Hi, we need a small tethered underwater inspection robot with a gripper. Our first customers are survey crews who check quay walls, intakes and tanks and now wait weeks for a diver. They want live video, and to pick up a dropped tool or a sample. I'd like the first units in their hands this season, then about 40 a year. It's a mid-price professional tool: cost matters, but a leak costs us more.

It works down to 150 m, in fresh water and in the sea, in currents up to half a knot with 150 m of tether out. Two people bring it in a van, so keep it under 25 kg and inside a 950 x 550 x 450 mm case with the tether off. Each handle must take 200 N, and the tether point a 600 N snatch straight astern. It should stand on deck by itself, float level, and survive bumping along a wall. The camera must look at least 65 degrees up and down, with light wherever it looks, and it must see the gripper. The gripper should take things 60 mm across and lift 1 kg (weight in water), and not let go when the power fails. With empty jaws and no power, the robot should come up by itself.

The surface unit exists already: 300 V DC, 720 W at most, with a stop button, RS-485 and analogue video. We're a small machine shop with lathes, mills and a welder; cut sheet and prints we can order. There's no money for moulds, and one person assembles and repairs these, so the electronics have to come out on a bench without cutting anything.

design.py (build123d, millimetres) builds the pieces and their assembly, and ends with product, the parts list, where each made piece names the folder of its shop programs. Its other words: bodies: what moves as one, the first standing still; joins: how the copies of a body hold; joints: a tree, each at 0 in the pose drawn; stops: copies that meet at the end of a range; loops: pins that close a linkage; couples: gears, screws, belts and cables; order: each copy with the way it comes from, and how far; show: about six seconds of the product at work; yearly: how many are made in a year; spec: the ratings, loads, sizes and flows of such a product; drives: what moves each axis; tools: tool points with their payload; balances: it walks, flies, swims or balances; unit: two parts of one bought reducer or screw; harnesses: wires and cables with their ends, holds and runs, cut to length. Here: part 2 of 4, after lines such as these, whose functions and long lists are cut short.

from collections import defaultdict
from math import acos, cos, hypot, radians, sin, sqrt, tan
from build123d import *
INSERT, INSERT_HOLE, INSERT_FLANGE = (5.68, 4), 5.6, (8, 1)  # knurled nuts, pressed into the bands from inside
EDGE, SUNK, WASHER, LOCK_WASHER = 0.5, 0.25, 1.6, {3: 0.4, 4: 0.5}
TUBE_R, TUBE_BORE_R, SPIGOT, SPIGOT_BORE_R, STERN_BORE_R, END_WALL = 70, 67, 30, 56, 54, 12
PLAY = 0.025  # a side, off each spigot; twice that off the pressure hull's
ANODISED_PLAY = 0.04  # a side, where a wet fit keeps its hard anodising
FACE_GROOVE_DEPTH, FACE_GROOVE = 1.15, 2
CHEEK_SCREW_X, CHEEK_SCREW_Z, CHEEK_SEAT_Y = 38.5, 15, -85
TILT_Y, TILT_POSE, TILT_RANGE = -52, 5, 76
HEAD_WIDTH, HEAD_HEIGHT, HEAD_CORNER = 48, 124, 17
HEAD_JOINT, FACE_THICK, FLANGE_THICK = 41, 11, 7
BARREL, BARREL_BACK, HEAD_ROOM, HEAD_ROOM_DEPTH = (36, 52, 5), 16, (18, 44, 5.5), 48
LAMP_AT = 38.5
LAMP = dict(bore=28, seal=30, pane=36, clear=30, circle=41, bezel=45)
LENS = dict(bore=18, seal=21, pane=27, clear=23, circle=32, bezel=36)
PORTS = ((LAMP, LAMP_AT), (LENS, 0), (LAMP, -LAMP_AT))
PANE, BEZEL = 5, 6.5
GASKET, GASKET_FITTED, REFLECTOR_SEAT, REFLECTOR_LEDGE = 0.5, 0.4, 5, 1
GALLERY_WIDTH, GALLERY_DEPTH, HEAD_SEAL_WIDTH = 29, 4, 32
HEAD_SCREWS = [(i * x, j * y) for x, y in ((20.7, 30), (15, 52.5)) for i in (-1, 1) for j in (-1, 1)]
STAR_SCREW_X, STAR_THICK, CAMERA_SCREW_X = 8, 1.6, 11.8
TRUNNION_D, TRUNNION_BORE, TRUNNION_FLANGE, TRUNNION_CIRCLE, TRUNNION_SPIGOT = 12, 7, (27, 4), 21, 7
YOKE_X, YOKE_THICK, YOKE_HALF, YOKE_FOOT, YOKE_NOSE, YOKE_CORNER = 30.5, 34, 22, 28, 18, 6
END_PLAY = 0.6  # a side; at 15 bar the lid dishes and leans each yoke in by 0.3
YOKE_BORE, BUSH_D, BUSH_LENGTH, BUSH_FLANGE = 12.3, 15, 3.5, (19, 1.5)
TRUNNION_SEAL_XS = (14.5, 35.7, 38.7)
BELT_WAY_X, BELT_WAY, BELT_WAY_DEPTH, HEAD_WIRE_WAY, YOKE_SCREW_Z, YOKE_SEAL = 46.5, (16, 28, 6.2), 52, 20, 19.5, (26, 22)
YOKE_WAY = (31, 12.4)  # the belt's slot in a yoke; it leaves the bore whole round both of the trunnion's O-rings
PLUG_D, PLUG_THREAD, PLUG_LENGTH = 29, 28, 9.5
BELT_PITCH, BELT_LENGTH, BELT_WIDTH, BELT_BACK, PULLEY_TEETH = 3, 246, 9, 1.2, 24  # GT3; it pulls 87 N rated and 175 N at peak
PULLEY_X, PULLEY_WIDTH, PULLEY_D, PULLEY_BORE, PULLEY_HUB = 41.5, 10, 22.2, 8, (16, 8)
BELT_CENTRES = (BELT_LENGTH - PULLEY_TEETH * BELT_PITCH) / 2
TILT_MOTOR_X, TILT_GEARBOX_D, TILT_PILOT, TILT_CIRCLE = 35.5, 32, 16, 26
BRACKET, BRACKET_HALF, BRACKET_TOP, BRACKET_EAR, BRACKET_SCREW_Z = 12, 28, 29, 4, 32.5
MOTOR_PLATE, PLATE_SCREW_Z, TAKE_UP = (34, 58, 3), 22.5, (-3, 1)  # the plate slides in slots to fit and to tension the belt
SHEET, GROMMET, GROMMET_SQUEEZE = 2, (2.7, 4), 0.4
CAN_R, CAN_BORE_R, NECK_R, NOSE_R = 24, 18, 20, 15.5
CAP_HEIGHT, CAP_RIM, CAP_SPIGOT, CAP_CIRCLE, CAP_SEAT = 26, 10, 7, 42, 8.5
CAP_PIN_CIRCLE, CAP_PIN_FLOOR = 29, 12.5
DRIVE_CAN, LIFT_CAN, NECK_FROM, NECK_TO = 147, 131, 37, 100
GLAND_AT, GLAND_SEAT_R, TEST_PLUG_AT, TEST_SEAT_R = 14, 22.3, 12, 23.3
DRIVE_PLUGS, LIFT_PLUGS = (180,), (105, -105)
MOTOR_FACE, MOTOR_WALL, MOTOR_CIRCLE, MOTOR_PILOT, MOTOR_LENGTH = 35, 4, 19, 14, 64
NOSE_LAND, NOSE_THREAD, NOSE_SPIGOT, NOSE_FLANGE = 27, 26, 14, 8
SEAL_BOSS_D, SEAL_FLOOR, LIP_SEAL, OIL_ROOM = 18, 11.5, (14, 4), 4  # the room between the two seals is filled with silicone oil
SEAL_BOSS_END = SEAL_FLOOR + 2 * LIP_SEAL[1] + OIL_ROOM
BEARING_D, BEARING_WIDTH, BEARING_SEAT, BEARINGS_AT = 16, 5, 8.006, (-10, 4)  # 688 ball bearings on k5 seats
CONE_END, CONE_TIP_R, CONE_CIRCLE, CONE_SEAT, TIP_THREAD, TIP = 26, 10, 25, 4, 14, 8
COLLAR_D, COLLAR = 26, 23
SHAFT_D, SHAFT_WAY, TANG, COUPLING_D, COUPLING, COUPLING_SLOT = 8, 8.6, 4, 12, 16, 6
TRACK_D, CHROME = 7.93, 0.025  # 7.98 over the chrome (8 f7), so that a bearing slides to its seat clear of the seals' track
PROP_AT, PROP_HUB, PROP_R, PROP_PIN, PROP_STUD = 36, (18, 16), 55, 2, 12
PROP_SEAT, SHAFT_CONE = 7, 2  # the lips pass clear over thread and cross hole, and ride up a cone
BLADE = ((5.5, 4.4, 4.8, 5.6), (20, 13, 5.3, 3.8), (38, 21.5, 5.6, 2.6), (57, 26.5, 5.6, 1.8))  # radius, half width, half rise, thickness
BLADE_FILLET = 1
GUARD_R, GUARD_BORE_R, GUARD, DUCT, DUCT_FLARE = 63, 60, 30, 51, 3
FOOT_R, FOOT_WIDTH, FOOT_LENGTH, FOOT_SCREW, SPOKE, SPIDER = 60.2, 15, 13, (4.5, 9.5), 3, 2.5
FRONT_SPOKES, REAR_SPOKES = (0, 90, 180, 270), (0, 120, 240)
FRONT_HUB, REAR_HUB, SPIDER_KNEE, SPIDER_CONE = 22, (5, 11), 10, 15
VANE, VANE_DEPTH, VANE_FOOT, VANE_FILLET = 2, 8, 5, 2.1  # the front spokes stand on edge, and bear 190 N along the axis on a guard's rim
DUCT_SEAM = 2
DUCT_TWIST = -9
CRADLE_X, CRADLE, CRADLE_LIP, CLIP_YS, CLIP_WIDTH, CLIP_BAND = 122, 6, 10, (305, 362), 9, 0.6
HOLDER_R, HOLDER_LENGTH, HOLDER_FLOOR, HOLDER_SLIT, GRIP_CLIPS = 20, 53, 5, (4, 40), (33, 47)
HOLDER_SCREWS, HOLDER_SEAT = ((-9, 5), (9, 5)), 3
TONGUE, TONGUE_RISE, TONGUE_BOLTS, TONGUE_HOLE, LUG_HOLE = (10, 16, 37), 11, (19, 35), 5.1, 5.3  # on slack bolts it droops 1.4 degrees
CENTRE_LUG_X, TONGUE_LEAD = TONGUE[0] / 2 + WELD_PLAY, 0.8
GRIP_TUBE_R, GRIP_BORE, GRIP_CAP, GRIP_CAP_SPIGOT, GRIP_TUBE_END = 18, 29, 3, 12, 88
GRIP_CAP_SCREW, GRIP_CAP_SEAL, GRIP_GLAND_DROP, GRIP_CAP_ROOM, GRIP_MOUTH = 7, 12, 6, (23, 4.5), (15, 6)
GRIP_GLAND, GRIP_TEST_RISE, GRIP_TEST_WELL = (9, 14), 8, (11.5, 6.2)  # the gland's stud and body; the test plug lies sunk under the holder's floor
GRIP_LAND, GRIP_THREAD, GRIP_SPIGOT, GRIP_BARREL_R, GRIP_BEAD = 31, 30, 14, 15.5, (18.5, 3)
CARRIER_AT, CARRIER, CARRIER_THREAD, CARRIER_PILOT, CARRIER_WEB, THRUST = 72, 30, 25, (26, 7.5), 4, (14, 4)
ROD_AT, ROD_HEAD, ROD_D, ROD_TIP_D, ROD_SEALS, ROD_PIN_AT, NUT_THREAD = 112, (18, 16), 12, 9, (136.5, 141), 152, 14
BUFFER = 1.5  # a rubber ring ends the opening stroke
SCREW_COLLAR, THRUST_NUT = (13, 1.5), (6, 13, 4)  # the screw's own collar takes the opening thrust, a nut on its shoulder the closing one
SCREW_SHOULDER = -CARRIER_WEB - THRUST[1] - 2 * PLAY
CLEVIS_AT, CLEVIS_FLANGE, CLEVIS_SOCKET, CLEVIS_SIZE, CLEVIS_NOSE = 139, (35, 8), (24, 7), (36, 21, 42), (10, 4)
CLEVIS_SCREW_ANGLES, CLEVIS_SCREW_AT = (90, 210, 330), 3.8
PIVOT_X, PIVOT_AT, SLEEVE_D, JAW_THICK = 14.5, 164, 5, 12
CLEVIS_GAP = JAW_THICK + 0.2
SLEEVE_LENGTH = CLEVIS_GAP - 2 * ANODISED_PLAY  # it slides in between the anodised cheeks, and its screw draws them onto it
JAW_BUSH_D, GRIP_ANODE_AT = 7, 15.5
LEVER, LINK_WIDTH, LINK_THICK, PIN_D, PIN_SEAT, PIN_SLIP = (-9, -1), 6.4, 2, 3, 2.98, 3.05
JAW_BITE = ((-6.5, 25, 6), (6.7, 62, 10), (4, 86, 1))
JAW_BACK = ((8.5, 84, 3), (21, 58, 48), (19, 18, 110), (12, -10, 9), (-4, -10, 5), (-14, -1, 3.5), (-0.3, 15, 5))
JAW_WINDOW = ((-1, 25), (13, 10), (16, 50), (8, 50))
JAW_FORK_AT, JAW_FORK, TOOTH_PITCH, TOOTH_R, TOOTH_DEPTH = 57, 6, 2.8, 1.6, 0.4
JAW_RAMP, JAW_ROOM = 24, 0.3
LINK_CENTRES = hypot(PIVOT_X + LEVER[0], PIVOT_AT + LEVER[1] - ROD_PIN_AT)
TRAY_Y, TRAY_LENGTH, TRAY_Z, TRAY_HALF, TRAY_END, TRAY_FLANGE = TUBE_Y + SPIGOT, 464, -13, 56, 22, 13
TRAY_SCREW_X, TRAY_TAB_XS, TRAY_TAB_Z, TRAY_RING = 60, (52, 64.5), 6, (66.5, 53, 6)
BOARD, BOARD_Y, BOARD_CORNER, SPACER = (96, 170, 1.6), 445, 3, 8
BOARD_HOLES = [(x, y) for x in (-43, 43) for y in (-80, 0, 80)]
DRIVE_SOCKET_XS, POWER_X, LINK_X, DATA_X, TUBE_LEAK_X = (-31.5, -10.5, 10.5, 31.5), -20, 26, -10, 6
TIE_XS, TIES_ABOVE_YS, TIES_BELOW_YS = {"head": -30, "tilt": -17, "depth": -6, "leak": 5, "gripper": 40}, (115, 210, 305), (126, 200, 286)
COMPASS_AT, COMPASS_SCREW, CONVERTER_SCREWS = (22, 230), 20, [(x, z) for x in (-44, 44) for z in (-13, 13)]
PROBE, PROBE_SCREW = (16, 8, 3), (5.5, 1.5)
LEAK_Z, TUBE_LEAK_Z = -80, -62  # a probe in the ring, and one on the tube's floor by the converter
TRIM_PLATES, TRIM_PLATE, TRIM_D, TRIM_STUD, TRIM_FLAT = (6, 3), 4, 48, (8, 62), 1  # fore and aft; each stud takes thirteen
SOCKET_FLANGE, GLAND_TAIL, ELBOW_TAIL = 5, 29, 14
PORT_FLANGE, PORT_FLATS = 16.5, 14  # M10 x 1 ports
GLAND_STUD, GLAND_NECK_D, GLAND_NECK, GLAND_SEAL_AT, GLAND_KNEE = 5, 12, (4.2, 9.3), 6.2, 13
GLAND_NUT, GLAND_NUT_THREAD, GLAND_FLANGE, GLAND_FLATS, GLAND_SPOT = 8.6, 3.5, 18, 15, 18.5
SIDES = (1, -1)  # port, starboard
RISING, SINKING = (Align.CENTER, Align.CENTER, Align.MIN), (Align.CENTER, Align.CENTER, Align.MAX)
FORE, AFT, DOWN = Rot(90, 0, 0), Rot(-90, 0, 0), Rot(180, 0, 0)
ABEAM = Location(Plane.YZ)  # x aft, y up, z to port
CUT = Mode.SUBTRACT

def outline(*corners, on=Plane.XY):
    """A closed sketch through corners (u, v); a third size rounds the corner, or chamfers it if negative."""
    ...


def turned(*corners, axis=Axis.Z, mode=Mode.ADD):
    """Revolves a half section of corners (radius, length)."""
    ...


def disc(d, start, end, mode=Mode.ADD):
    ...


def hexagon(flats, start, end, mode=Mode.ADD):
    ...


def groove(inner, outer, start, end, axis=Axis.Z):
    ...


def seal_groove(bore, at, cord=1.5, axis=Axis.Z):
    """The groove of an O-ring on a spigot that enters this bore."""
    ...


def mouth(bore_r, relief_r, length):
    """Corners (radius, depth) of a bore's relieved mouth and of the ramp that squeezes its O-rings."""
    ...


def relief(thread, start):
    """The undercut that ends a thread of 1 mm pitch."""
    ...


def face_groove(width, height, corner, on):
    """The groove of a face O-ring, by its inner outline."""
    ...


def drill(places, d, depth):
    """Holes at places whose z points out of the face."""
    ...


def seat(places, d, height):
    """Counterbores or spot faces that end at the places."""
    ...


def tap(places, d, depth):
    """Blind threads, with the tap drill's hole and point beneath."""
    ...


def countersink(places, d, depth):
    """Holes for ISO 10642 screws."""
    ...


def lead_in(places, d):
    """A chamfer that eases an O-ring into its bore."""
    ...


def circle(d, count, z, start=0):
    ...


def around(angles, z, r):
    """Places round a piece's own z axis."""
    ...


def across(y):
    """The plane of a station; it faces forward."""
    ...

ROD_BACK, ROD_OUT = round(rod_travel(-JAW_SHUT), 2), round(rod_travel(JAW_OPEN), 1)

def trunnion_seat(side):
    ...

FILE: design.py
def make_head_body():
    back = HEAD_JOINT - FLANGE_THICK
    with BuildPart() as body:
        with BuildSketch(Plane.XY.offset(back)):
            RectangleRounded(HEAD_WIDTH, HEAD_HEIGHT, HEAD_CORNER)
        extrude(amount=FLANGE_THICK)
        with BuildSketch(Plane.XY.offset(back)):
            RectangleRounded(*BARREL)
        extrude(amount=-back - BARREL_BACK)
        with BuildSketch(Plane.XY.offset(HEAD_JOINT)):
            RectangleRounded(*HEAD_ROOM)
        extrude(amount=-HEAD_ROOM_DEPTH, mode=CUT)
        face_groove(HEAD_SEAL_WIDTH, HEAD_SEAL_WIDTH + 2 * LAMP_AT, HEAD_SEAL_WIDTH / 2, Plane.XY.offset(HEAD_JOINT))
        drill([Pos(x, y, HEAD_JOINT) for x, y in HEAD_SCREWS], 2.7, FLANGE_THICK)
        for side in SIDES:
            tap([Pos(side * CAMERA_SCREW_X, 0, HEAD_JOINT)] + [Pos(side * STAR_SCREW_X, k * LAMP_AT, HEAD_JOINT) for k in SIDES], 2, 4.2)
            drill([trunnion_seat(side)], TRUNNION_D, BARREL[0] / 2)
            lead_in([trunnion_seat(side)], TRUNNION_D)
            tap([trunnion_seat(side) * p for p in circle(TRUNNION_CIRCLE, 4, 0, 45)], 2.5, 5)
    return body.part


def make_face_plate():
    with BuildPart() as plate:
        with BuildSketch():
            RectangleRounded(HEAD_WIDTH, HEAD_HEIGHT, HEAD_CORNER)
        extrude(amount=FACE_THICK)
        chamfer(plate.edges().group_by(Axis.Z)[-1], EDGE)
        with BuildSketch():
            SlotCenterToCenter(2 * LAMP_AT, GALLERY_WIDTH, rotation=90)
        extrude(amount=GALLERY_DEPTH, mode=CUT)
        for port, y in PORTS:
            drill([Pos(0, y, FACE_THICK)], port["bore"], FACE_THICK - REFLECTOR_SEAT)
            drill([Pos(0, y, REFLECTOR_SEAT)], port["bore"] - 2 * REFLECTOR_LEDGE * (port is LAMP), REFLECTOR_SEAT)
            face_groove(port["seal"], port["seal"], port["seal"] / 2, Plane(Pos(0, y, FACE_THICK)))
            tap([Pos(0, y) * p for p in circle(port["circle"], 6, FACE_THICK)], 2, 4.2)
        tap([Pos(x, y) * DOWN for x, y in HEAD_SCREWS], 2.5, 6)
    return plate.part


def make_bezel(port):
    clear, pane, rim = port["clear"] / 2, port["pane"] / 2 + 0.15, port["bezel"] / 2
    with BuildPart() as bezel:
        turned((pane, 0), (rim, 0), (rim, BEZEL, -0.3), (clear, BEZEL, -EDGE), (clear, PANE + GASKET_FITTED), (pane, PANE + GASKET_FITTED))
        drill(circle(port["circle"], 6, BEZEL), 2.2, BEZEL)
        if port is LENS:  # scallops for the lamps' bezels
            drill([Pos(0, k * LAMP_AT, BEZEL) for k in SIDES], LAMP["bezel"] + 0.6, BEZEL)
    return bezel.part


def make_lamp_bezel():
    return make_bezel(LAMP)


def make_lens_bezel():
    return make_bezel(LENS)


def make_lamp_window():
    with BuildPart() as window:
        disc(LAMP["pane"], 0, PANE)
    return window.part


def make_lens_window():
    with BuildPart() as window:
        disc(LENS["pane"], 0, PANE)
    return window.part


def make_reflector():
    """It rests on the face plate's ledge, 0.5 clear of the LED's board and 0.2 of the glass."""
    rim, top, bottom, throat, foot = LAMP["bore"] / 2 - 0.1, FACE_THICK - REFLECTOR_SEAT - 0.2, STAR_THICK + 0.5 - REFLECTOR_SEAT, 3, 4.8
    pilot = rim - REFLECTOR_LEDGE
    with BuildPart() as reflector:
        turned((throat, bottom), (foot, bottom), (foot, -1), (pilot, -1), (pilot, 0), (rim, 0), (rim, top), (rim - 0.8, top), (rim - 4, 1, 12), (throat, -0.8))
    return reflector.part


def trunnion_body():
    """Spigot, flange, thrust shoulder and sealed journal; z counts from the head's side."""
    side, journal, (flange_d, flange) = BARREL[0] / 2, TRUNNION_D / 2 - PLAY, TRUNNION_FLANGE
    shoulder, end = YOKE_X - BUSH_FLANGE[1] - END_PLAY - side, PULLEY_X - side
    turned((0, -TRUNNION_SPIGOT), (journal, -TRUNNION_SPIGOT, -EDGE), (journal, 0), (flange_d / 2, 0), (flange_d / 2, flange), (BUSH_D / 2, flange),
           (BUSH_D / 2, shoulder), (journal, shoulder), (journal, end, -EDGE), (0, end))
    for x in TRUNNION_SEAL_XS:
        seal_groove(YOKE_BORE if x > YOKE_X else TRUNNION_D, x - side)
    drill(circle(TRUNNION_CIRCLE, 4, flange, 45), 2.7, flange)


def make_drive_trunnion():
    start = PULLEY_X - BARREL[0] / 2
    end = start + PULLEY_WIDTH - 0.3
    with BuildPart() as trunnion:
        trunnion_body()
        turned((0, start), (PULLEY_BORE / 2 - 0.01, start), (PULLEY_BORE / 2 - 0.01, end, -0.3), (0, end))
        with Locations((PULLEY_BORE / 2, 0, start)):  # the pulley's flat
            Box(2, PULLEY_BORE, PULLEY_WIDTH, align=RISING, mode=CUT)
        tap([Pos(0, 0, end)], 3, 6)
    return trunnion.part


def make_cable_trunnion():
    with BuildPart() as trunnion:
        trunnion_body()
        disc(TRUNNION_BORE, -TRUNNION_SPIGOT, PULLEY_X, CUT)
    return trunnion.part


def yoke_mouth():
    return Pos(0, 0, YOKE_THICK)


def yoke_foot():
    return Pos(-TILT_Y, 0, BELT_WAY_X - YOKE_X) * Rot(0, 90, 0)


def make_yoke():  # x points aft and z outboard
    with BuildPart() as yoke:
        extrude(outline((-YOKE_NOSE, -YOKE_HALF, YOKE_CORNER), (-TILT_Y, -YOKE_FOOT), (-TILT_Y, YOKE_FOOT), (-YOKE_NOSE, YOKE_HALF, YOKE_CORNER)), YOKE_THICK)
        disc(YOKE_BORE, 0, YOKE_THICK, CUT)
        disc(BUSH_D, 0, BUSH_LENGTH, CUT)
        disc(PLUG_THREAD - 1, PULLEY_X - END_PLAY - 0.4 - YOKE_X, YOKE_THICK, CUT)
        disc(PLUG_THREAD, YOKE_THICK - PLUG_LENGTH - 2, YOKE_THICK, CUT)  # M28 x 1
        disc(PLUG_D, YOKE_THICK - 4.5, YOKE_THICK, CUT)
        lead_in([yoke_mouth()], PLUG_D)
        with BuildSketch(Plane(yoke_foot())):
            SlotOverall(*YOKE_WAY, rotation=90)
        extrude(amount=-BELT_WAY_DEPTH, mode=CUT)
        face_groove(YOKE_SEAL[1], sum(YOKE_SEAL), YOKE_SEAL[1] / 2, Plane(yoke_foot()))
        tap([yoke_foot() * Pos(0, k * YOKE_SCREW_Z) for k in SIDES], 4, 9.5)
        tap([Pos(-YOKE_NOSE, k * CHEEK_SCREW_Z, CHEEK_SCREW_X - YOKE_X) * Rot(0, -90, 0) for k in SIDES], 3, 6)
    return yoke.part


def make_yoke_bush():
    bore, outer, (flange_d, flange) = TRUNNION_D / 2 + 0.02, BUSH_D / 2 + 0.02, BUSH_FLANGE
    with BuildPart() as bush:
        turned((bore, -flange, -EDGE), (flange_d / 2, -flange), (flange_d / 2, 0), (outer, 0), (outer, BUSH_LENGTH - 0.2, -0.3), (bore, BUSH_LENGTH - 0.2))
    return bush.part


def make_yoke_plug():
    land = PLUG_D / 2 - PLAY
    with BuildPart() as plug:
        turned((0, 0), (land, 0), (land, -4.5), (PLUG_THREAD / 2, -4.5), (PLUG_THREAD / 2, -PLUG_LENGTH, -0.6), (0, -PLUG_LENGTH))
        seal_groove(PLUG_D, -2.2)
        groove(PLUG_THREAD - 1.5, PLUG_THREAD, -6, -4.5)
        drill(circle(14, 2, 0), 3.2, 3)  # for a pin spanner
        with Locations(*circle(14, 2, -3)):
            Cone(0, 1.6, 0.96, align=SINKING, mode=CUT)
    return plug.part


def motor_bracket_place():
    return Pos(TILT_MOTOR_X - BRACKET, END_WALL, 0) * ABEAM


def bracket_screws(height):
    return [Pos(height, k * BRACKET_SCREW_Z, BRACKET / 2) * Rot(0, 90, 0) for k in SIDES]


def make_motor_bracket():  # a fork round the gearbox; x counts aft from the lid
    axis = TILT_Y + BELT_CENTRES - END_WALL
    half = [(0, BRACKET_SCREW_Z + 4), (BRACKET_EAR, BRACKET_SCREW_Z + 4), (BRACKET_EAR, BRACKET_HALF), (BRACKET_TOP, BRACKET_HALF, 3)]
    with BuildPart() as bracket:
        with BuildSketch():
            add(outline(*[(u, -v, *r) for u, v, *r in half], *half[::-1]))
            SlotCenterPoint((BRACKET_TOP, 0), (axis + TAKE_UP[0], 0), TILT_GEARBOX_D + 0.4, mode=CUT)
        extrude(amount=BRACKET)
        drill([Pos(axis, k * PLATE_SCREW_Z, BRACKET) for k in SIDES], 4, BRACKET)  # M4
        drill(bracket_screws(BRACKET_EAR), 3.4, BRACKET_EAR)
    return bracket.part


def make_motor_plate():
    thick = MOTOR_PLATE[2]
    with BuildPart() as plate:
        with BuildSketch():
            RectangleRounded(*MOTOR_PLATE[:2], 8)
            with Locations([(-sum(TAKE_UP) / 2, k * PLATE_SCREW_Z) for k in SIDES]):
                SlotCenterToCenter(TAKE_UP[1] - TAKE_UP[0], 4.5, mode=CUT)
        extrude(amount=thick)
        disc(TILT_PILOT + 0.2, 0, thick, CUT)
        drill(circle(TILT_CIRCLE, 4, thick, 45), 3.4, thick)
    return plate.part


# ---------------------------------------------------------------- thrusters

def can_inside(length, plugs):
    """Motor room, motor wall, the bearing housing's seat, and the ports"""
    wall = length - MOTOR_FACE
    turned((0, 0), (CAN_BORE_R + 0.4, 0), (CAN_BORE_R, 1.2), (CAN_BORE_R, wall), (0, wall), mode=CUT)
    disc(MOTOR_PILOT, wall, length, CUT)
    disc(NOSE_THREAD - 1, wall + MOTOR_WALL, length, CUT)
    disc(NOSE_THREAD, length - NOSE_SPIGOT - 2, length, CUT)  # M26 x 1
    turned((0, length - 7), (NOSE_LAND / 2, length - 7), (NOSE_LAND / 2, length - 1), (NOSE_LAND / 2 + 0.35, length), (0, length), mode=CUT)
    drill(circle(MOTOR_CIRCLE, 4, wall + MOTOR_WALL), 2.7, MOTOR_WALL)
    tap([p * DOWN for p in circle(CAP_CIRCLE, 8, 0, 22.5)], 2, 4.5)
    for angles, at, r, face, thread in (([0], GLAND_AT, GLAND_SEAT_R, GLAND_SPOT, 10), (plugs, TEST_PLUG_AT, TEST_SEAT_R, 9, 5)):
        seat(around(angles, at, r), face, 3)
        drill(around(angles, at, r), thread, 7)


def make_drive_can():
    with BuildPart() as can:
        turned((0, 0), (CAN_R, 0, -EDGE), (CAN_R, DRIVE_CAN - 17, 12), (NOSE_R, DRIVE_CAN), (0, DRIVE_CAN))
        can_inside(DRIVE_CAN, DRIVE_PLUGS)
    return can.part


def make_lift_can():
    step = NECK_FROM - 10
    with BuildPart() as can:
        turned((0, 0), (CAN_R, 0, -EDGE), (CAN_R, step), (CAN_R - 0.7, step + 0.7), (CAN_R - 0.7, NECK_FROM - 2), (NECK_R, NECK_FROM), (NECK_R, NECK_TO),
               (NOSE_R, NECK_TO + 5), (NOSE_R, LIFT_CAN), (0, LIFT_CAN))
        can_inside(LIFT_CAN, LIFT_PLUGS)
    return can.part


def cap_screws():
    return [p * DOWN for p in circle(CAP_CIRCLE, 8, -CAP_SEAT, 22.5)]


def cap_pin_holes():
    return [p * DOWN for p in circle(CAP_PIN_CIRCLE, 4, -CAP_PIN_FLOOR)]


def make_thruster_cap():
    spigot, hollow = CAN_BORE_R - PLAY, CAN_BORE_R - 3.5
    with BuildPart() as cap:
        turned((0, -CAP_HEIGHT), (1.8, -CAP_HEIGHT, -EDGE), (1.8, 2 - CAP_HEIGHT), (CAN_R, -CAP_RIM, 2), (CAN_R, 0, -EDGE), (spigot, 0),
               (spigot, CAP_SPIGOT, -EDGE), (hollow, CAP_SPIGOT), (hollow, -CAP_SEAT), (0, -CAP_SEAT))
        seal_groove(2 * CAN_BORE_R, CAP_SPIGOT / 2)
        drill(cap_screws(), 2.2, CAP_SEAT)
        seat(cap_screws(), 4.2, 8)
        seat(cap_pin_holes(), 3, 8)  # a pin spanner twists the cap off its O-ring
    return cap.part


def make_bearing_housing():
    land, bore, shoulder = NOSE_LAND / 2 - PLAY, BEARING_D / 2, BEARINGS_AT[1] + BEARING_WIDTH
    boss, seal_r, way = SEAL_BOSS_D / 2 - PLAY, LIP_SEAL[0] / 2, SHAFT_WAY / 2
    with BuildPart() as housing:
        turned((bore, -NOSE_SPIGOT, -EDGE), (NOSE_THREAD / 2, -NOSE_SPIGOT, -0.7), (NOSE_THREAD / 2, -6), (land, -6), (land, 0), (NOSE_R, 0, -0.3),
               (NOSE_R, NOSE_FLANGE, -0.3), (boss, NOSE_FLANGE), (boss, SEAL_BOSS_END, -EDGE), (seal_r, SEAL_BOSS_END, -EDGE), (seal_r, SEAL_FLOOR),
               (way, SEAL_FLOOR), (way, shoulder + EDGE), (6, shoulder + EDGE), (6, shoulder), (bore, shoulder))
        relief(NOSE_THREAD, -8)
        seal_groove(NOSE_LAND, -3.2)
        groove(BEARING_D - 1, 16.8, BEARINGS_AT[0] - 1.1, BEARINGS_AT[0])  # DIN 472, 16 x 1
        tap(circle(CONE_CIRCLE, 4, NOSE_FLANGE, 45), 2, 5)
    return housing.part


def make_bearing_spacer():
    with BuildPart() as spacer:
        length = BEARINGS_AT[1] - BEARINGS_AT[0] - BEARING_WIDTH
        disc(BEARING_D - 4 * PLAY, 0, length)
        disc(BEARING_D - 3, 0, length, CUT)
    return spacer.part


def make_lantern_ring():  # keeps the oil room open between the seals
    outer = LIP_SEAL[0] / 2 - 2 * PLAY
    with BuildPart() as ring:
        turned((outer - 1, 0), (outer, 0), (outer, OIL_ROOM), (SHAFT_WAY / 2, OIL_ROOM), (SHAFT_WAY / 2, OIL_ROOM - 1), (outer - 1, OIL_ROOM - 1))
    return ring.part


def make_seal_cone():
    length, socket, way = CONE_END - NOSE_FLANGE, SEAL_BOSS_END - NOSE_FLANGE + 0.2, SHAFT_WAY / 2
    with BuildPart() as cone:
        turned((SEAL_BOSS_D / 2, 0, -EDGE), (NOSE_R, 0), (NOSE_R, 3), (CONE_TIP_R, length), (TIP_THREAD / 2, length), (TIP_THREAD / 2, length + TIP, -0.6),
               (way, length + TIP), (way, socket), (SEAL_BOSS_D / 2, socket))
        drill(circle(CONE_CIRCLE, 4, CONE_SEAT, 45), 2.2, CONE_SEAT)
        with BuildSketch(Plane.XY.offset(CONE_SEAT)):  # flutes for the screws' heads
            with PolarLocations(CONE_CIRCLE / 2 + 3, 4, 45):
                SlotCenterToCenter(6, 4.4)
        extrude(amount=length, mode=CUT)
    return cone.part


def make_duct_collar():
    way = SHAFT_WAY / 2
    with BuildPart() as collar:
        turned((way, 0), (COLLAR_D / 2, 0, -1), (COLLAR_D / 2, COLLAR, -EDGE), (TIP_THREAD / 2, COLLAR), (TIP_THREAD / 2, COLLAR + TIP, -0.6), (way, COLLAR + TIP))
        disc(TIP_THREAD + 0.2, 0, 2.5, CUT)
        disc(TIP_THREAD, 0, TIP + 2, CUT)  # M14 x 1
        disc(TIP_THREAD - 1, 0, TIP + 5, CUT)
        disc(SHAFT_D + 2, 0, COLLAR - 1, CUT)  # seat of the plain bush
    return collar.part


def tang(start, length):
    """Two flats that enter a coupling's slot."""
    with Locations([(0, k * (TANG / 2 + 2 - PLAY), start) for k in SIDES]):
        Box(2 * SHAFT_D, 4, length, align=RISING, mode=CUT)


def make_shaft(extra):
    r, start, step = TRACK_D / 2, 1.5 - MOTOR_FACE + COUPLING - COUPLING_SLOT, PROP_AT + extra + PROP_HUB[1] - 2
    collar = (BEARINGS_AT[0] + BEARING_WIDTH, BEARINGS_AT[1])
    seat_r, first, last = BEARING_SEAT / 2, BEARINGS_AT[0], BEARINGS_AT[1] + BEARING_WIDTH
    neck = PROP_AT + extra - EDGE
    with BuildPart() as shaft:  # ground undersize and hard chromed to size under the seals; M6 at the propeller's end
        turned((0, start), (r, start, -EDGE), (r, first - 2), (seat_r, first), (seat_r, collar[0]), (5, collar[0]), (5, collar[1]), (seat_r, collar[1]),
               (seat_r, last - 0.3), (r, last), (r, neck - SHAFT_CONE), (PROP_SEAT / 2, neck), (PROP_SEAT / 2, step, -0.3), (3, step),
               (3, step + PROP_STUD, -0.6), (0, step + PROP_STUD))
        tang(start, COUPLING_SLOT + 0.5)
        drill(around([0], PROP_AT + extra + PROP_PIN, PROP_SEAT / 2), PIN_SEAT, PROP_SEAT)
    return shaft.part


def make_drive_shaft():
    return make_shaft(0)


def make_lift_shaft():
    return make_shaft(COLLAR)


def make_coupling():
    with BuildPart() as coupling:
        turned((3, 0), (COUPLING_D / 2, 0), (COUPLING_D / 2, COUPLING, -EDGE), (1.5, COUPLING), (1.5, 9.3), (3, 9.3))
        with Locations((0, 0, COUPLING)):
            Box(2 * COUPLING_D, TANG, COUPLING_SLOT, align=SINKING, mode=CUT)
        drill(around([0], 5, COUPLING_D / 2), 3, COUPLING_D / 2)  # M3
    return coupling.part


def make_propeller(hand):
    hub_d, hub = PROP_HUB
    with BuildPart() as blade:
        for r, half, rise, thick in BLADE:
            with BuildSketch(Plane((r, 0, hub / 2), (0, half, hand * rise), (1, 0, 0))):
                SlotOverall(2 * hypot(half, rise), thick)
        loft()
        Cylinder(PROP_R, hub, rotation=(0, 0, 180), align=RISING, mode=Mode.INTERSECT)
    with BuildPart() as propeller:
        turned((0, 0), (hub_d / 2, 0, 1), (hub_d / 2, hub, 2), (0, hub))
        with PolarLocations(0, 3):
            add(blade.part)
        roots = [e for e in propeller.edges() if e.geom_type == GeomType.BSPLINE and all(abs(hypot((e @ t).X, (e @ t).Y) - hub_d / 2) < 0.01 for t in (0.3, 0.6))]
        fillet(roots, BLADE_FILLET)
        disc(PROP_SEAT + 0.2, 0, hub, CUT)
        Box(hub_d - 3.4, PIN_D + 0.2, PROP_PIN + PIN_D / 2, align=RISING, mode=CUT)  # slot for the drive pin
    return propeller.part


def make_right_propeller():
    return make_propeller(1)


def make_left_propeller():
    return make_propeller(-1)


def foot_screws(spokes, r, z=FOOT_SCREW[1]):
    return [p * Pos(0, k * FOOT_SCREW[0]) for p in around(spokes, z, r) for k in SIDES]


def make_spider(spokes, hub, cone=0):
    inner, low = FOOT_R - SPIDER, (SPIDER_KNEE - FOOT_R) * tan(radians(cone))
    knees = [(SPIDER_KNEE, low, 2 * SPIDER), (SPIDER_KNEE - SPIDER * tan(radians(cone / 2)), low + SPIDER, SPIDER)] if cone else []
    with BuildPart() as spoke:
        extrude(outline((0, low), *knees[:1], (FOOT_R, 0, 2 * SPIDER), (FOOT_R, FOOT_LENGTH), (inner, FOOT_LENGTH),
                        (inner, SPIDER * tan(radians(45 - cone / 2)), SPIDER), *knees[1:], (0, low + SPIDER), on=Plane.XZ), SPOKE / 2, both=True)
        with BuildSketch(Plane.YZ.offset(inner)):
            with Locations((0, FOOT_SCREW[1])):
                RectangleRounded(FOOT_WIDTH, 2 * (FOOT_LENGTH - FOOT_SCREW[1]), 2)
        extrude(amount=SPIDER)
    with BuildPart() as spider:
        disc(hub[1], low, low + SPIDER)
        with PolarLocations(0, len(spokes)):
            add(spoke.part)
        disc(hub[0], low, low + SPIDER, CUT)
        drill(foot_screws(spokes, FOOT_R), 2.5, SPIDER)  # M2.5
    return spider.part


def make_front_spider():
    with BuildPart() as spider:
        with BuildSketch() as plan:
            Circle(FRONT_HUB / 2)
            with PolarLocations(FOOT_R, len(FRONT_SPOKES)):
                Rectangle(FOOT_R, VANE, align=(Align.MAX, Align.CENTER))
                RectangleRounded(VANE_FOOT, FOOT_WIDTH, 1, align=(Align.MAX, Align.CENTER))
            fillet([v for v in plan.vertices() if abs(min(abs(v.X), abs(v.Y)) - VANE / 2) < 0.01], VANE_FILLET)
        extrude(amount=VANE_DEPTH)
        disc(TIP_THREAD, 0, VANE_DEPTH, CUT)  # M14 x 1
        disc(TIP_THREAD + 0.5, 0, 2, CUT)
        drill(foot_screws(FRONT_SPOKES, FOOT_R, VANE_DEPTH / 2), 2.5, VANE_FOOT)  # M2.5
    return spider.part


def make_duct_spider():
    return make_spider(REAR_SPOKES, REAR_HUB)


def make_guard_spider():
    return make_spider(REAR_SPOKES, REAR_HUB, SPIDER_CONE)


def rear_hub(length):
    """A guard's rear spider stands out behind it; a duct's lies inside, feet outward."""
    return Pos(0, 0, DUCT - FOOT_LENGTH) * Rot(0, 0, DUCT_TWIST) if length == DUCT else Pos(0, 0, length) * DOWN


def guard_screws(length):
    r = GUARD_R - EDGE
    return foot_screws(FRONT_SPOKES, r, VANE_DEPTH / 2) + [rear_hub(length) * p for p in foot_screws(REAR_SPOKES, r)]


def guard_seats(length):
    """Flats inside for the spiders' feet, and the screws' holes."""
    for hub, spokes, depth in ((Location(), FRONT_SPOKES, VANE_DEPTH), (rear_hub(length), REAR_SPOKES, FOOT_LENGTH)):
        with Locations([hub * Rot(0, 0, angle) * Pos(FOOT_R, 0, depth / 2) for angle in spokes]):
            Box(1, FOOT_WIDTH + 0.6, depth + 0.6, align=(Align.MAX, Align.CENTER, Align.CENTER), mode=CUT)
    drill(guard_screws(length), 2.9, 4)
    seat(guard_screws(length), 5.4, 4)


def make_guard():
    with BuildPart() as guard:
        turned((GUARD_BORE_R, 0, 1), (GUARD_R, 0, 1), (GUARD_R, GUARD, 1), (GUARD_BORE_R, GUARD, 1))
        guard_seats(GUARD)
    return guard.part


def make_duct():
    with BuildPart() as duct:
        turned((GUARD_BORE_R + DUCT_FLARE, 0, 1), (GUARD_R + DUCT_FLARE, 0, 0.8), (GUARD_R, 4, 6), (GUARD_R, DUCT, 1), (GUARD_BORE_R, DUCT, 1), (GUARD_BORE_R, 3, 6))
        for angle in FRONT_SPOKES:  # pads fill the flare behind the feet
            extrude(outline((FOOT_R, 0), (GUARD_R + 1, 0), (FOOT_R, VANE_DEPTH), on=Plane(Rot(0, 0, angle) * FORE)), FOOT_WIDTH / 2, both=True)
        guard_seats(DUCT)
        with Locations(Rot(0, 0, DUCT_TWIST) * Pos(GUARD_R - 0.6, 0, 2)):  # seam
            Box(DUCT_FLARE + 1, DUCT_SEAM, DUCT, align=(Align.MIN, Align.CENTER, Align.MIN), mode=CUT)
    return duct.part


# ---------------------------------------------------------------- gripper

def holder_screws():
    return [Pos(x, y, -HOLDER_SEAT) * DOWN for x, y in HOLDER_SCREWS]


def tongue_bolts():
    return [Pos(0, TONGUE_RISE, -at) * Rot(0, 90, 0) for at in TONGUE_BOLTS]

def make_gripper_holder():
    bore = GRIP_TUBE_R + PLAY
    with BuildPart() as holder:
        turned((0, -HOLDER_FLOOR), (HOLDER_R, -HOLDER_FLOOR), (HOLDER_R, HOLDER_LENGTH, -EDGE), (bore, HOLDER_LENGTH, -EDGE), (bore, 0), (0, 0))
        with BuildSketch(Plane.XY.offset(-HOLDER_FLOOR)):
            with Locations((0, TONGUE_RISE)):
                RectangleRounded(*TONGUE[:2], 1)
        extrude(amount=-TONGUE[2])
        chamfer(holder.edges().group_by(Axis.Z)[0], TONGUE_LEAD)
        drill([p * Pos(0, 0, TONGUE[0] / 2) for p in tongue_bolts()], TONGUE_HOLE, TONGUE[0])
        drill([Pos(0, -GRIP_GLAND_DROP, 0)], PORT_FLANGE + 0.5, HOLDER_FLOOR)
        drill([Pos(x, y) for x, y in HOLDER_SCREWS], 3.4, HOLDER_FLOOR)
        seat(holder_screws(), 6, HOLDER_FLOOR - HOLDER_SEAT)
        with BuildSketch(Plane.XZ):  # the slit that the hose clips draw shut
            with Locations((0, HOLDER_LENGTH)):
                SlotOverall(2 * HOLDER_SLIT[1], HOLDER_SLIT[0], rotation=90)
        extrude(amount=HOLDER_R, mode=CUT)
    return holder.part


def make_gripper_tube():
    length, bore, land = GRIP_TUBE_END - GRIP_CAP, GRIP_BORE / 2, GRIP_LAND / 2
    with BuildPart() as tube:
        turned(*mouth(bore, *GRIP_MOUTH)[::-1], (GRIP_TUBE_R, 0), (GRIP_TUBE_R, length), (land + 0.35, length), (land, length - 1), (land, length - 7), (bore, length - 7))
        disc(GRIP_THREAD, length - GRIP_SPIGOT - 2, length, CUT)  # M30 x 1
        countersink(around((0, 180), GRIP_CAP_SCREW - GRIP_CAP, GRIP_TUBE_R), 2.5, 5)
    return tube.part


def gripper_test_port():
    return Pos(0, GRIP_TEST_RISE, GRIP_TEST_WELL[1]) * DOWN


def make_gripper_cap():
    spigot, length = GRIP_BORE / 2 - PLAY, GRIP_CAP + GRIP_CAP_SPIGOT
    step_r, step = GRIP_MOUTH[0] - PLAY, GRIP_CAP + GRIP_MOUTH[1]
    with BuildPart() as cap:
        turned((0, 0), (GRIP_TUBE_R, 0, -EDGE), (GRIP_TUBE_R, GRIP_CAP), (step_r, GRIP_CAP), (step_r, step, -0.3), (spigot, step), (spigot, length, -EDGE), (0, length))
        disc(GRIP_CAP_ROOM[0], length - GRIP_CAP_ROOM[1], length, CUT)  # room for the motor's wires
        seal_groove(GRIP_BORE, GRIP_CAP_SEAL)
        tap(around((0, 180), GRIP_CAP_SCREW, step_r), 2.5, 6)
        tap([Pos(x, y) * DOWN for x, y in HOLDER_SCREWS], 3, 6)
        drill([Pos(0, -GRIP_GLAND_DROP, length)], 10, length)  # M10 x 1
        seat([gripper_test_port()], *GRIP_TEST_WELL)
        drill([gripper_test_port()], 5, length)  # M5
    return cap.part


def make_gripper_barrel():
    land, (bead_r, bead), front = GRIP_LAND / 2 - PLAY, GRIP_BEAD, CLEVIS_AT - GRIP_TUBE_END
    spigot, end, room = CLEVIS_SOCKET[0] / 2 - ANODISED_PLAY, front + CLEVIS_SOCKET[1] - 0.2, CARRIER_THREAD / 2 - 0.5
    stop = ROD_AT + ROD_HEAD[1] + BUFFER + ROD_OUT - GRIP_TUBE_END
    with BuildPart() as barrel:
        turned((room, -GRIP_SPIGOT), (GRIP_THREAD / 2, -GRIP_SPIGOT, -0.7), (GRIP_THREAD / 2, -6), (land, -6), (land, 0), (bead_r, 0), (bead_r, bead, 1.5),
               (GRIP_BARREL_R, bead), (GRIP_BARREL_R, front), (spigot, front), (spigot, end, -EDGE), (ROD_D / 2, end), (ROD_D / 2, stop, -EDGE), (room, stop))
        disc(CARRIER_THREAD, -GRIP_SPIGOT, CARRIER_PILOT[1] + 10 - GRIP_SPIGOT, CUT)  # M25 x 1
        disc(CARRIER_PILOT[0], -GRIP_SPIGOT, CARRIER_PILOT[1] - GRIP_SPIGOT, CUT)
        relief(GRIP_THREAD, -8)
        seal_groove(GRIP_LAND, -3.2)
        tap(around(CLEVIS_SCREW_ANGLES, front + CLEVIS_SCREW_AT, spigot), 2.5, 3.5)
    return barrel.part


def make_motor_carrier():
    flange, bore, nose = GRIP_TUBE_END - GRIP_SPIGOT - CARRIER_AT, THRUST[0] / 2 + 0.1, CARRIER_THREAD / 2 - 0.7
    pilot, step = CARRIER_PILOT[0] / 2 - PLAY, flange + CARRIER_PILOT[1] - 0.5
    with BuildPart() as carrier:
        turned((bore, 0), (GRIP_BORE / 2 - 0.5, 0), (GRIP_BORE / 2 - 0.5, flange), (pilot, flange), (pilot, step), (CARRIER_THREAD / 2, step),
               (CARRIER_THREAD / 2, step + 7.3), (nose, step + 8), (nose, CARRIER),
               (SHAFT_WAY / 2, CARRIER), (SHAFT_WAY / 2, CARRIER - CARRIER_WEB), (bore, CARRIER - CARRIER_WEB))
        relief(CARRIER_THREAD, step)
        drill(circle(MOTOR_CIRCLE, 2, CARRIER), 2.7, CARRIER)
    return carrier.part


def make_push_rod():
    (head_d, head), r, pin = ROD_HEAD, ROD_D / 2 - ANODISED_PLAY, ROD_PIN_AT - ROD_AT
    with BuildPart() as rod:
        turned((0, 0), (head_d / 2, 0, -EDGE), (head_d / 2, head), (r, head), (r, pin - 8, -EDGE), (ROD_TIP_D / 2, pin - 8), (ROD_TIP_D / 2, pin + 3.5, -EDGE), (0, pin + 3.5))
        disc(NUT_THREAD, 0, 11, CUT)  # M14 x 1
        disc(NUT_THREAD - 1, 0, head - 2.5, CUT)
        disc(SHAFT_WAY, 0, head + 4, CUT)
        for at in ROD_SEALS:
            seal_groove(ROD_D, at - ROD_AT)
        with Locations((0, 0, pin)):  # fork for both links
            Box(ROD_D, 2 * LINK_THICK + 0.2, 9, mode=CUT)
        drill(around([90], pin, ROD_TIP_D / 2), PIN_SEAT, ROD_TIP_D)
    return rod.part


def gripper_anode():
    return Pos(0, -CLEVIS_SIZE[1] / 2, GRIP_ANODE_AT) * FORE


def make_clevis():
    (flange_d, flange), (width, height, length), (nose_width, nose) = CLEVIS_FLANGE, CLEVIS_SIZE, CLEVIS_NOSE
    pivot, gap = PIVOT_AT - CLEVIS_AT, CLEVIS_GAP
    plan = [(width / 2, flange), (width / 2, pivot + 3, 4), (nose_width / 2, length)]
    with BuildPart() as clevis:
        turned((0, 0), (flange_d / 2, 0, -EDGE), (flange_d / 2, flange), (0, flange))
        extrude(outline(*plan, *[(-c[0], *c[1:]) for c in plan[::-1]], on=Plane.XZ), height / 2, both=True)
        extrude(outline((-gap / 2, flange + 1, 2.6), (gap / 2, flange + 1, 2.6), (gap / 2, length - nose, 2.6), (-gap / 2, length - nose, 2.6), on=Plane.YZ), width, both=True, mode=CUT)
        for side in SIDES:  # the jaws swing out beside the nose
            with Locations((side * (nose_width + width) / 2, 0, pivot)):
                Box(width, gap, length, align=RISING, mode=CUT)
        disc(CLEVIS_SOCKET[0], 0, CLEVIS_SOCKET[1], CUT)
        disc(CLEVIS_SOCKET[0] - 5, 0, flange + 4, CUT)
        drill([Pos(0, 0, length)], 2, nose)
        drill([gripper_anode()], 4, height / 2)  # M4
        countersink(around(CLEVIS_SCREW_ANGLES, CLEVIS_SCREW_AT, flange_d / 2), 2.5, 6)
        for side in SIDES:
            drill([Pos(side * PIVOT_X, height / 2, pivot) * AFT], 3.2, height / 2)
            drill([Pos(side * PIVOT_X, -height / 2, pivot) * FORE], 3, height / 2)  # M3
            drill([Pos(side * (PIVOT_X + LEVER[0]), -height / 2, pivot + LEVER[1]) * FORE], 4, height / 2)  # M4, the link pins' plugged way in and out
    return clevis.part


def jaw_body():
    """Outline, window, teeth and pin holes; the pivot is the origin, x points outward and y forward."""
    gullets = []
    for (a, b), (first, last) in zip(zip(JAW_BITE, JAW_BITE[1:]), ((3, 4), (4, 4))):
        run = Vector(b[:2]) - Vector(a[:2])
        way = run.normalized()
        gullets += [Vector(a[:2]) + way * (first + k * TOOTH_PITCH) + way.rotate(Axis.Z, 90) * (TOOTH_R - TOOTH_DEPTH) for k in range(int((run.length - first - last) / TOOTH_PITCH) + 1)]
    with BuildSketch() as plan:
        add(outline(*JAW_BITE, *JAW_BACK))
        add(outline(*[(*corner, 1.7) for corner in JAW_WINDOW]), mode=CUT)
        with Locations(*gullets):
            Circle(TOOTH_R, mode=CUT)
    extrude(plan.sketch, JAW_THICK / 2, both=True)
    drill([Pos(0, 0, JAW_THICK / 2)], JAW_BUSH_D, JAW_THICK)
    drill([Pos(*LEVER, JAW_THICK / 2)], PIN_SLIP, JAW_THICK)
    with Locations((LEVER[0] + LINK_WIDTH / 2 + 0.8, LEVER[1], LINK_THICK / 2 + 0.05)):  # the link's slot
        Box(10, 30, LINK_THICK + 0.3, align=(Align.MAX, Align.CENTER, Align.CENTER), mode=CUT)


def make_tongue_jaw():
    with BuildPart() as jaw:
        jaw_body()
        for k in SIDES:  # it tapers to a tongue that enters the other jaw's fork
            face, cheek = k * JAW_THICK / 2, k * (JAW_FORK / 2 - JAW_ROOM)
            extrude(outline((JAW_FORK_AT - JAW_RAMP, face), (JAW_FORK_AT - 2, cheek, 60), (100, cheek), (100, face), on=Plane.YZ), 30, both=True, mode=CUT)
    return jaw.part


def make_forked_jaw():
    with BuildPart() as jaw:
        jaw_body()
        half = JAW_FORK / 2
        extrude(outline((JAW_FORK_AT, -half, 2.6), (100, -half), (100, half), (JAW_FORK_AT, half, 2.6), on=Plane.YZ), 30, both=True, mode=CUT)
    return jaw.part


def make_jaw_link():
    with BuildPart() as link:
        with BuildSketch():
            SlotCenterPoint((LINK_CENTRES / 2, 0), (0, 0), LINK_WIDTH)
        extrude(amount=LINK_THICK)
        drill([Pos(x, 0, LINK_THICK) for x in (0, LINK_CENTRES)], PIN_D + 0.05, LINK_THICK)
    return link.part


def make_pivot_sleeve():
    with BuildPart() as sleeve:
        disc(SLEEVE_D - 2 * PLAY, 0, SLEEVE_LENGTH)
        disc(3.1, 0, SLEEVE_LENGTH, CUT)
    return sleeve.part


# ---------------------------------------------------------------- electronics

def tray_slots():
    """Pairs of slots for cable ties."""
    above = [(x, y) for x in TIE_XS.values() for y in TIES_ABOVE_YS] + [(COMPASS_AT[0], TIES_ABOVE_YS[-1])]
    return [(x + k * 3, y - TRAY_Y) for x, y in above + [(x, y) for x in DRIVE_SOCKET_XS for y in TIES_BELOW_YS] for k in SIDES]


def make_tray():
    deck, (inner, outer), bend = TRAY_Z + SHEET, TRAY_TAB_XS, 2 * SHEET
    with BuildPart() as tab:
        extrude(outline((0, TRAY_TAB_Z), (0, TRAY_Z, bend), (TRAY_END, TRAY_Z), (TRAY_END, deck), (SHEET, deck, SHEET), (SHEET, TRAY_TAB_Z), on=Plane.YZ.offset(inner)), outer - inner)
        drill([Pos(TRAY_SCREW_X, 0, 0) * FORE], 3.4, SHEET)
    with BuildPart() as tray:
        with Locations((0, 2 * bend, TRAY_Z)):
            Box(inner, TRAY_LENGTH / 2 - 2 * bend, SHEET, align=Align.MIN)
        add(tab.part)
        flange = outline((inner - 1, deck), (TRAY_HALF, deck, bend), (TRAY_HALF, deck - TRAY_FLANGE), (TRAY_HALF - SHEET, deck - TRAY_FLANGE),
                         (TRAY_HALF - SHEET, TRAY_Z, SHEET), (inner - 1, TRAY_Z), on=across(TRAY_LENGTH / 2))
        extrude(flange, TRAY_LENGTH / 2 - TRAY_END - bend)
        mirror(about=across(TRAY_LENGTH / 2))
        mirror(about=Plane.YZ)
        with BuildSketch(Plane.XY.offset(TRAY_Z)):
            with Locations(tray_slots()):
                SlotOverall(6, 2.5, rotation=90)
        extrude(amount=SHEET, mode=CUT)
        drill([Pos(COMPASS_AT[0], COMPASS_AT[1] - TRAY_Y + k * COMPASS_SCREW, deck) for k in SIDES], 3, SHEET)  # M3
        drill([Pos(x, BOARD_Y - TRAY_Y + y, deck) for x, y in BOARD_HOLES], 3.2, SHEET)
    return tray.part


def probe_screws(z):
    return [Pos(k * PROBE_SCREW[0], PROBE_SCREW[1], z) for k in SIDES]


def make_tray_ring():
    outer, inner, thick = TRAY_RING
    with BuildPart() as ring:
        turned((inner, 0), (outer, 0), (outer, thick), (inner, thick))
        drill(circle(2 * TRAY_SCREW_X, 2, thick), 3.4, thick)
        drill([DOWN * Pos(0, TUBE_LEAK_Z) * p for p in probe_screws(0)], 2, thick)  # M2
    return ring.part


def make_board():
    with BuildPart() as board:
        with BuildSketch():
            RectangleRounded(*BOARD[:2], BOARD_CORNER)
        extrude(amount=BOARD[2])
        drill([Pos(x, y, BOARD[2]) for x, y in BOARD_HOLES], 3.2, BOARD[2])
    return board.part


def make_drive_board():
    return make_board()


def make_control_board():
    return make_board()


# ---------------------------------------------------------------- standard parts

CAP_HEADS = {2: (3.8, 1.5), 2.5: (4.5, 2), 3: (5.5, 2.5), 4: (7, 3), 5: (8.5, 4), 6: (10, 5), 8: (13, 6)}  # ISO 4762: head, key
BUTTON_HEADS = {2.5: (4.7, 1.4, 1.5), 3: (5.7, 1.65, 2), 4: (7.6, 2.2, 2.5)}  # ISO 7380: head, height, key
LOCK_NUTS = {3: (5.5, 2.4, 4), 4: (7, 3.2, 5), 5: (8, 4.7, 6.2), 6: (10, 5.2, 7), 8: (13, 6.8, 9.2)}  # ISO 10511: flats, hexagon, height


def make_cap_screw(d, length):
    head, key = CAP_HEADS[d]
    with BuildPart() as screw:
        turned((0, -length), (d / 2, -length, -0.1 * d), (d / 2, 0), (head / 2, 0), (head / 2, d, -0.1 * d), (0, d))
        hexagon(key, 0.45 * d, d, CUT)
    return screw.part


def make_button_screw(d, length):
    head, height, key = BUTTON_HEADS[d]
    with BuildPart() as screw:
        turned((0, -length), (d / 2, -length, -0.1 * d), (d / 2, 0), (head / 2, 0), (head / 2, 0.4 * height, 0.5 * height), (0.65 * key, height), (0, height))
        hexagon(key, 0.3 * height, height, CUT)
    return screw.part


def make_hexagon_bolt():
    with BuildPart() as bolt:
        turned((0, -25), (2.5, -25, -0.6), (2.5, 0), (0, 0))
        hexagon(8, 0, 3.5)
    return bolt.part


def make_countersunk_screw(d, length):
    with BuildPart() as screw:
        turned((0, -length), (d / 2, -length, -0.1 * d), (d / 2, -0.62 * d), (1.12 * d, 0), (0, 0))
        hexagon(0.6 * d, -0.44 * d, 0, CUT)
    return screw.part


def make_set_screw(d=3):
    with BuildPart() as screw:
        turned((0, -d), (d / 2, -d, -0.12 * d), (d / 2, 0), (0, 0))
        hexagon(d / 2, -0.4 * d, 0, CUT)
    return screw.part


def make_lock_nut(d):
    flats, body, height = LOCK_NUTS[d]
    with BuildPart() as nut:
        hexagon(flats, 0, body)
        turned((0, body), (0.47 * flats, body), (0.47 * flats, height, 0.1 * flats), (0, height))
        disc(d, 0, height, CUT)
    return nut.part


def make_band_insert():
    with BuildPart() as insert:
        turned((2, -INSERT[1]), (INSERT[0] / 2, -INSERT[1], -0.3), (INSERT[0] / 2, 0), (INSERT_FLANGE[0] / 2, 0), (INSERT_FLANGE[0] / 2, INSERT_FLANGE[1]), (2, INSERT_FLANGE[1]))
    return insert.part


def make_ring(bore, d, height):
    """Washers, bearing rings, plain bushes and lip seals."""
    with BuildPart() as ring:
        turned((bore / 2, 0), (d / 2, 0), (d / 2, height), (bore / 2, height))
    return ring.part


def make_race(bore, d):
    with BuildPart() as race:
        turned((bore / 2, 0, -0.3), (d / 2, 0, -0.3), (d / 2, BEARING_WIDTH, -0.3), (bore / 2, BEARING_WIDTH, -0.3))
    return race.part


def make_circlip():
    with BuildPart() as clip:
        revolve(outline((6.6, 0), (8.4, 0), (8.4, 1), (6.6, 1), on=Plane.XZ), Axis.Z, 310)
    return clip.part


def make_pin(length):
    with BuildPart() as pin:
        turned((0, 0), (PIN_D / 2, 0, -0.3), (PIN_D / 2, length, -0.3), (0, length))
    return pin.part


def make_link_pin():
    with BuildPart() as pin:
        add(make_pin(JAW_THICK))
        drill([Pos(0, 0, 0) * DOWN], 2, 3.5)  # an M2 screw draws it out
    return pin.part


def make_trim_stud():
    with BuildPart() as stud:
        turned((0, -TRIM_STUD[0]), (3, -TRIM_STUD[0], -0.6), (3, TRIM_STUD[1], -0.6), (0, TRIM_STUD[1]))
    return stud.part


def make_o_ring(bore, cord=1.5):
    with BuildPart() as ring:
        Torus((bore + cord) / 2, cord / 2)
    return ring.part


def make_laid_o_ring(width, height, corner):
    """An O-ring of 1.5 cord as it lies round the inner wall of a face groove."""
    with BuildSketch() as course:
        if width == 2 * corner:
            SlotOverall(height + 2, width + 2, rotation=90)
        else:
            RectangleRounded(width + 2, height + 2, corner + 1)
    path = course.sketch.wire()
    with BuildPart() as ring:
        with BuildSketch(Plane(path @ 0, z_dir=path % 0)):
            Circle(0.75)
        sweep(path=path)
    return ring.part


def make_spacer(stud):
    with BuildPart() as spacer:
        hexagon(5.5, 0, SPACER)
        disc(3, 3 if stud else 0, SPACER, CUT)
        if stud:
            disc(3, -stud, 0)
    return spacer.part


def make_hose_clip(r, lip=0):
    """A worm-drive clip round a tube, and round the cradle's lip at -x; the worm lies at +y."""
    with BuildPart() as clip:
        with BuildSketch():
            for grow, mode in ((CLIP_BAND, Mode.ADD), (0, CUT)):
                Circle(r + grow, mode=mode)
                if lip:
                    corner = Vector(-r - lip - grow, CRADLE / 2 + grow / 2)
                    touch = (corner.normalized() * (r + grow)).rotate(Axis.Z, -acos((r + grow) / corner.length) / radians(1))
                    add(outline((0, 0), (touch.X, touch.Y), (corner.X, corner.Y), (corner.X, -corner.Y), (touch.X, -touch.Y)), mode=mode)
        extrude(amount=CLIP_WIDTH / 2, both=True)
        with BuildSketch(Plane.YZ):
            with Locations((r + 3.3, 0)):
                RectangleRounded(6, CLIP_WIDTH + 0.6, 2.5)
        extrude(amount=6, both=True)
        with BuildSketch(Plane.YZ):
            with Locations((r + 3.6, 0)):
                RegularPolygon(3, 6, major_radius=False, rotation=30)
        extrude(amount=11)
        with BuildSketch():  # the band's free tail
            with BuildLine():
                JernArc((-5, r + 1), (-1, -0.2), 1.5 * r, 40)
            trace(line_width=CLIP_BAND)
        extrude(amount=CLIP_WIDTH / 2 - 0.5, both=True)
    return clip.part


# ---------------------------------------------------------------- bought units

def make_gearmotor(steps, pilot, shaft, screws, thread):
    """steps: diameter and length of gearhead and motor, back from the face."""
    with BuildPart() as motor:
        z = 0
        for d, length in steps:
            disc(d, z - length, z)
            z -= length
        disc(pilot - 0.04, 0, 0.8)
        disc(shaft + 0.1, -8, 1, CUT)
        drill(screws, thread, 6)
    return motor.part


def make_output(d, length):
    with BuildPart() as shaft:
        turned((0, -7.9), (d / 2 - 0.005, -7.9), (d / 2 - 0.005, length, -0.3), (0, length))
        with Locations((d / 2, 0, 2)):
            Box(1, d, length, align=RISING, mode=CUT)
    return shaft.part


def make_head_pulley():
    with BuildPart() as pulley:
        turned((0, 0), (PULLEY_D / 2, 0, -0.3), (PULLEY_D / 2, PULLEY_WIDTH, -0.3), (0, PULLEY_WIDTH))
        with BuildSketch():
            Circle(PULLEY_BORE / 2)
            with Locations((PULLEY_BORE / 2 + 0.02, 0)):
                Rectangle(2, PULLEY_BORE, mode=CUT)
        extrude(amount=PULLEY_WIDTH, mode=CUT)
    return pulley.part


def pulley_screw(r):
    return around([0], PULLEY_WIDTH + 1 + PULLEY_HUB[1] / 2, r)[0]


def make_motor_pulley():
    r, hub, end = PULLEY_D / 2, PULLEY_HUB[0] / 2, PULLEY_WIDTH + 1 + PULLEY_HUB[1]
    with BuildPart() as pulley:
        turned((0, -1), (r + 2, -1), (r + 2, 0), (r, 0), (r, PULLEY_WIDTH), (r + 2, PULLEY_WIDTH), (r + 2, PULLEY_WIDTH + 1), (hub, PULLEY_WIDTH + 1), (hub, end), (0, end))
        disc(PULLEY_BORE, -1, end, CUT)
        drill([pulley_screw(hub)], 4, hub)
    return pulley.part


def make_belt():
    with BuildPart() as belt:
        with BuildSketch():
            SlotCenterToCenter(BELT_CENTRES, PULLEY_D + 2 * BELT_BACK)
            SlotCenterToCenter(BELT_CENTRES, PULLEY_D, mode=CUT)
        extrude(amount=BELT_WIDTH / 2, both=True)
    return belt.part


def make_lead_screw():
    """z counts from the carrier's front face; M6 behind the rear bearing."""
    start = 1.5 - CARRIER + COUPLING - COUPLING_SLOT
    with BuildPart() as screw:
        disc(THRUST_NUT[0], start, SCREW_SHOULDER)
        disc(SHAFT_D, SCREW_SHOULDER, 26)
        disc(SCREW_COLLAR[0], THRUST[1], THRUST[1] + SCREW_COLLAR[1])
        tang(start, COUPLING_SLOT + 0.5)
    return screw.part


def make_lead_nut():
    with BuildPart() as nut:
        disc(NUT_THREAD, 0, 9)
        hexagon(15, -1.5, 0)
        disc(SHAFT_D + 0.05, -1.5, 9, CUT)
    return nut.part


def make_thrust_nut():
    with BuildPart() as nut:
        add(make_ring(*THRUST_NUT))
        with Locations((0, 0, THRUST_NUT[2])):
            Box(THRUST_NUT[1], 1.6, 1, align=SINKING, mode=CUT)
    return nut.part


def make_camera():
    with BuildPart() as camera:
        with BuildSketch():
            RectangleRounded(28, 16, 3)
        extrude(amount=STAR_THICK)
        disc(16, -20, 0)
        turned((0, 0), (6, 0), (6, 6), (7.5, 6), (7.5, 10), (5, 10), (4, 9), (0, 9.8))
        drill(circle(2 * CAMERA_SCREW_X, 2, STAR_THICK), 2.2, STAR_THICK)
    return camera.part


def make_lamp():
    with BuildPart() as star:
        disc(21, 0, STAR_THICK)
        turned((0, 0), (2.5, 0), (2.5, STAR_THICK + 3, 2.3), (0, STAR_THICK + 3))
        drill(circle(2 * STAR_SCREW_X, 2, STAR_THICK), 2.2, STAR_THICK)
    return star.part


def sealing_hexagon(height, flange=PORT_FLANGE, flats=PORT_FLATS, ring=10):
    """A hexagon on a round flange, whose face holds an O-ring round an M10 thread."""
    disc(flange, 0, 1.8)
    hexagon(flats, 1.8, height)
    groove(ring, ring + 2 * FACE_GROOVE, 0, FACE_GROOVE_DEPTH)


def make_lead_socket():
    """A bulkhead connector with a threaded nose for its plug."""
    with BuildPart() as socket:
        disc(10, -7, SOCKET_FLANGE + 8)
        sealing_hexagon(SOCKET_FLANGE)
    return socket.part


def make_tether_socket():
    with BuildPart() as socket:
        disc(16, -END_WALL, 15)
        hexagon(22, 0, 7)
    return socket.part


def make_gland_nut():
    with BuildPart() as nut:
        sealing_hexagon(GLAND_NUT, GLAND_FLANGE, GLAND_FLATS, GLAND_NECK_D)
        disc(10, 0, GLAND_NUT, CUT)
        disc(GLAND_NECK_D, GLAND_NUT_THREAD, GLAND_NUT, CUT)
        lead_in([Pos(0, 0, GLAND_NUT)], GLAND_NECK_D)
    return nut.part


def make_plug(thread, steps):
    """A cable plug; steps of (size, length), where a negative size is a hexagon's flats."""
    with BuildPart() as plug:
        z = 0
        for size, length in steps:
            (disc if size > 0 else hexagon)(abs(size), z, z + length)
            z += length
        disc(thread, 0, 8, CUT)
    return plug.part


def make_fitting(thread, stud, flats, height):
    """Vent plug, depth sensor and test plug."""
    with BuildPart() as fitting:
        disc(thread, -stud, 0)
        disc(flats, 0, 1)
        hexagon(flats - 1, 1, height)
    return fitting.part


def gland_stud():
    """The M10 x 1 stud, and the plain neck with its O-ring's groove."""
    disc(10, -GLAND_STUD, GLAND_NECK[0])
    disc(GLAND_NECK_D - 2 * PLAY, *GLAND_NECK)
    seal_groove(GLAND_NECK_D, GLAND_SEAL_AT)


def angled_tail():
    return Pos(0, 0, GLAND_KNEE) * Rot(0, 45, 0)


def make_angled_gland():
    with BuildPart() as gland:
        disc(16, 0, GLAND_KNEE)
        with Locations(angled_tail()):
            Sphere(8.3)
            Cylinder(6.5, 9, align=RISING)
            Cylinder(5.5, GLAND_TAIL, align=RISING)
        with BuildSketch(Plane(angled_tail()).offset(9)):
            RegularPolygon(7, 6, major_radius=False)
        extrude(amount=8)
        split(bisect_by=Plane.XY.offset(GLAND_NECK[1]))
        gland_stud()
    return gland.part


def elbow_tail():
    return Pos(0, 0, 14.5) * Rot(0, -90, 0)


def make_elbow_gland():
    with BuildPart() as gland:
        turned((0, GLAND_NECK[1]), (7, GLAND_NECK[1]), (7, 20.5, 3), (0, 20.5))
        with Locations(elbow_tail()):
            Cylinder(4.8, ELBOW_TAIL, align=RISING)
        gland_stud()
    return gland.part


def make_gripper_gland():
    with BuildPart() as gland:
        disc(10, -GRIP_GLAND[0], GRIP_GLAND[1])
        sealing_hexagon(7)
    return gland.part
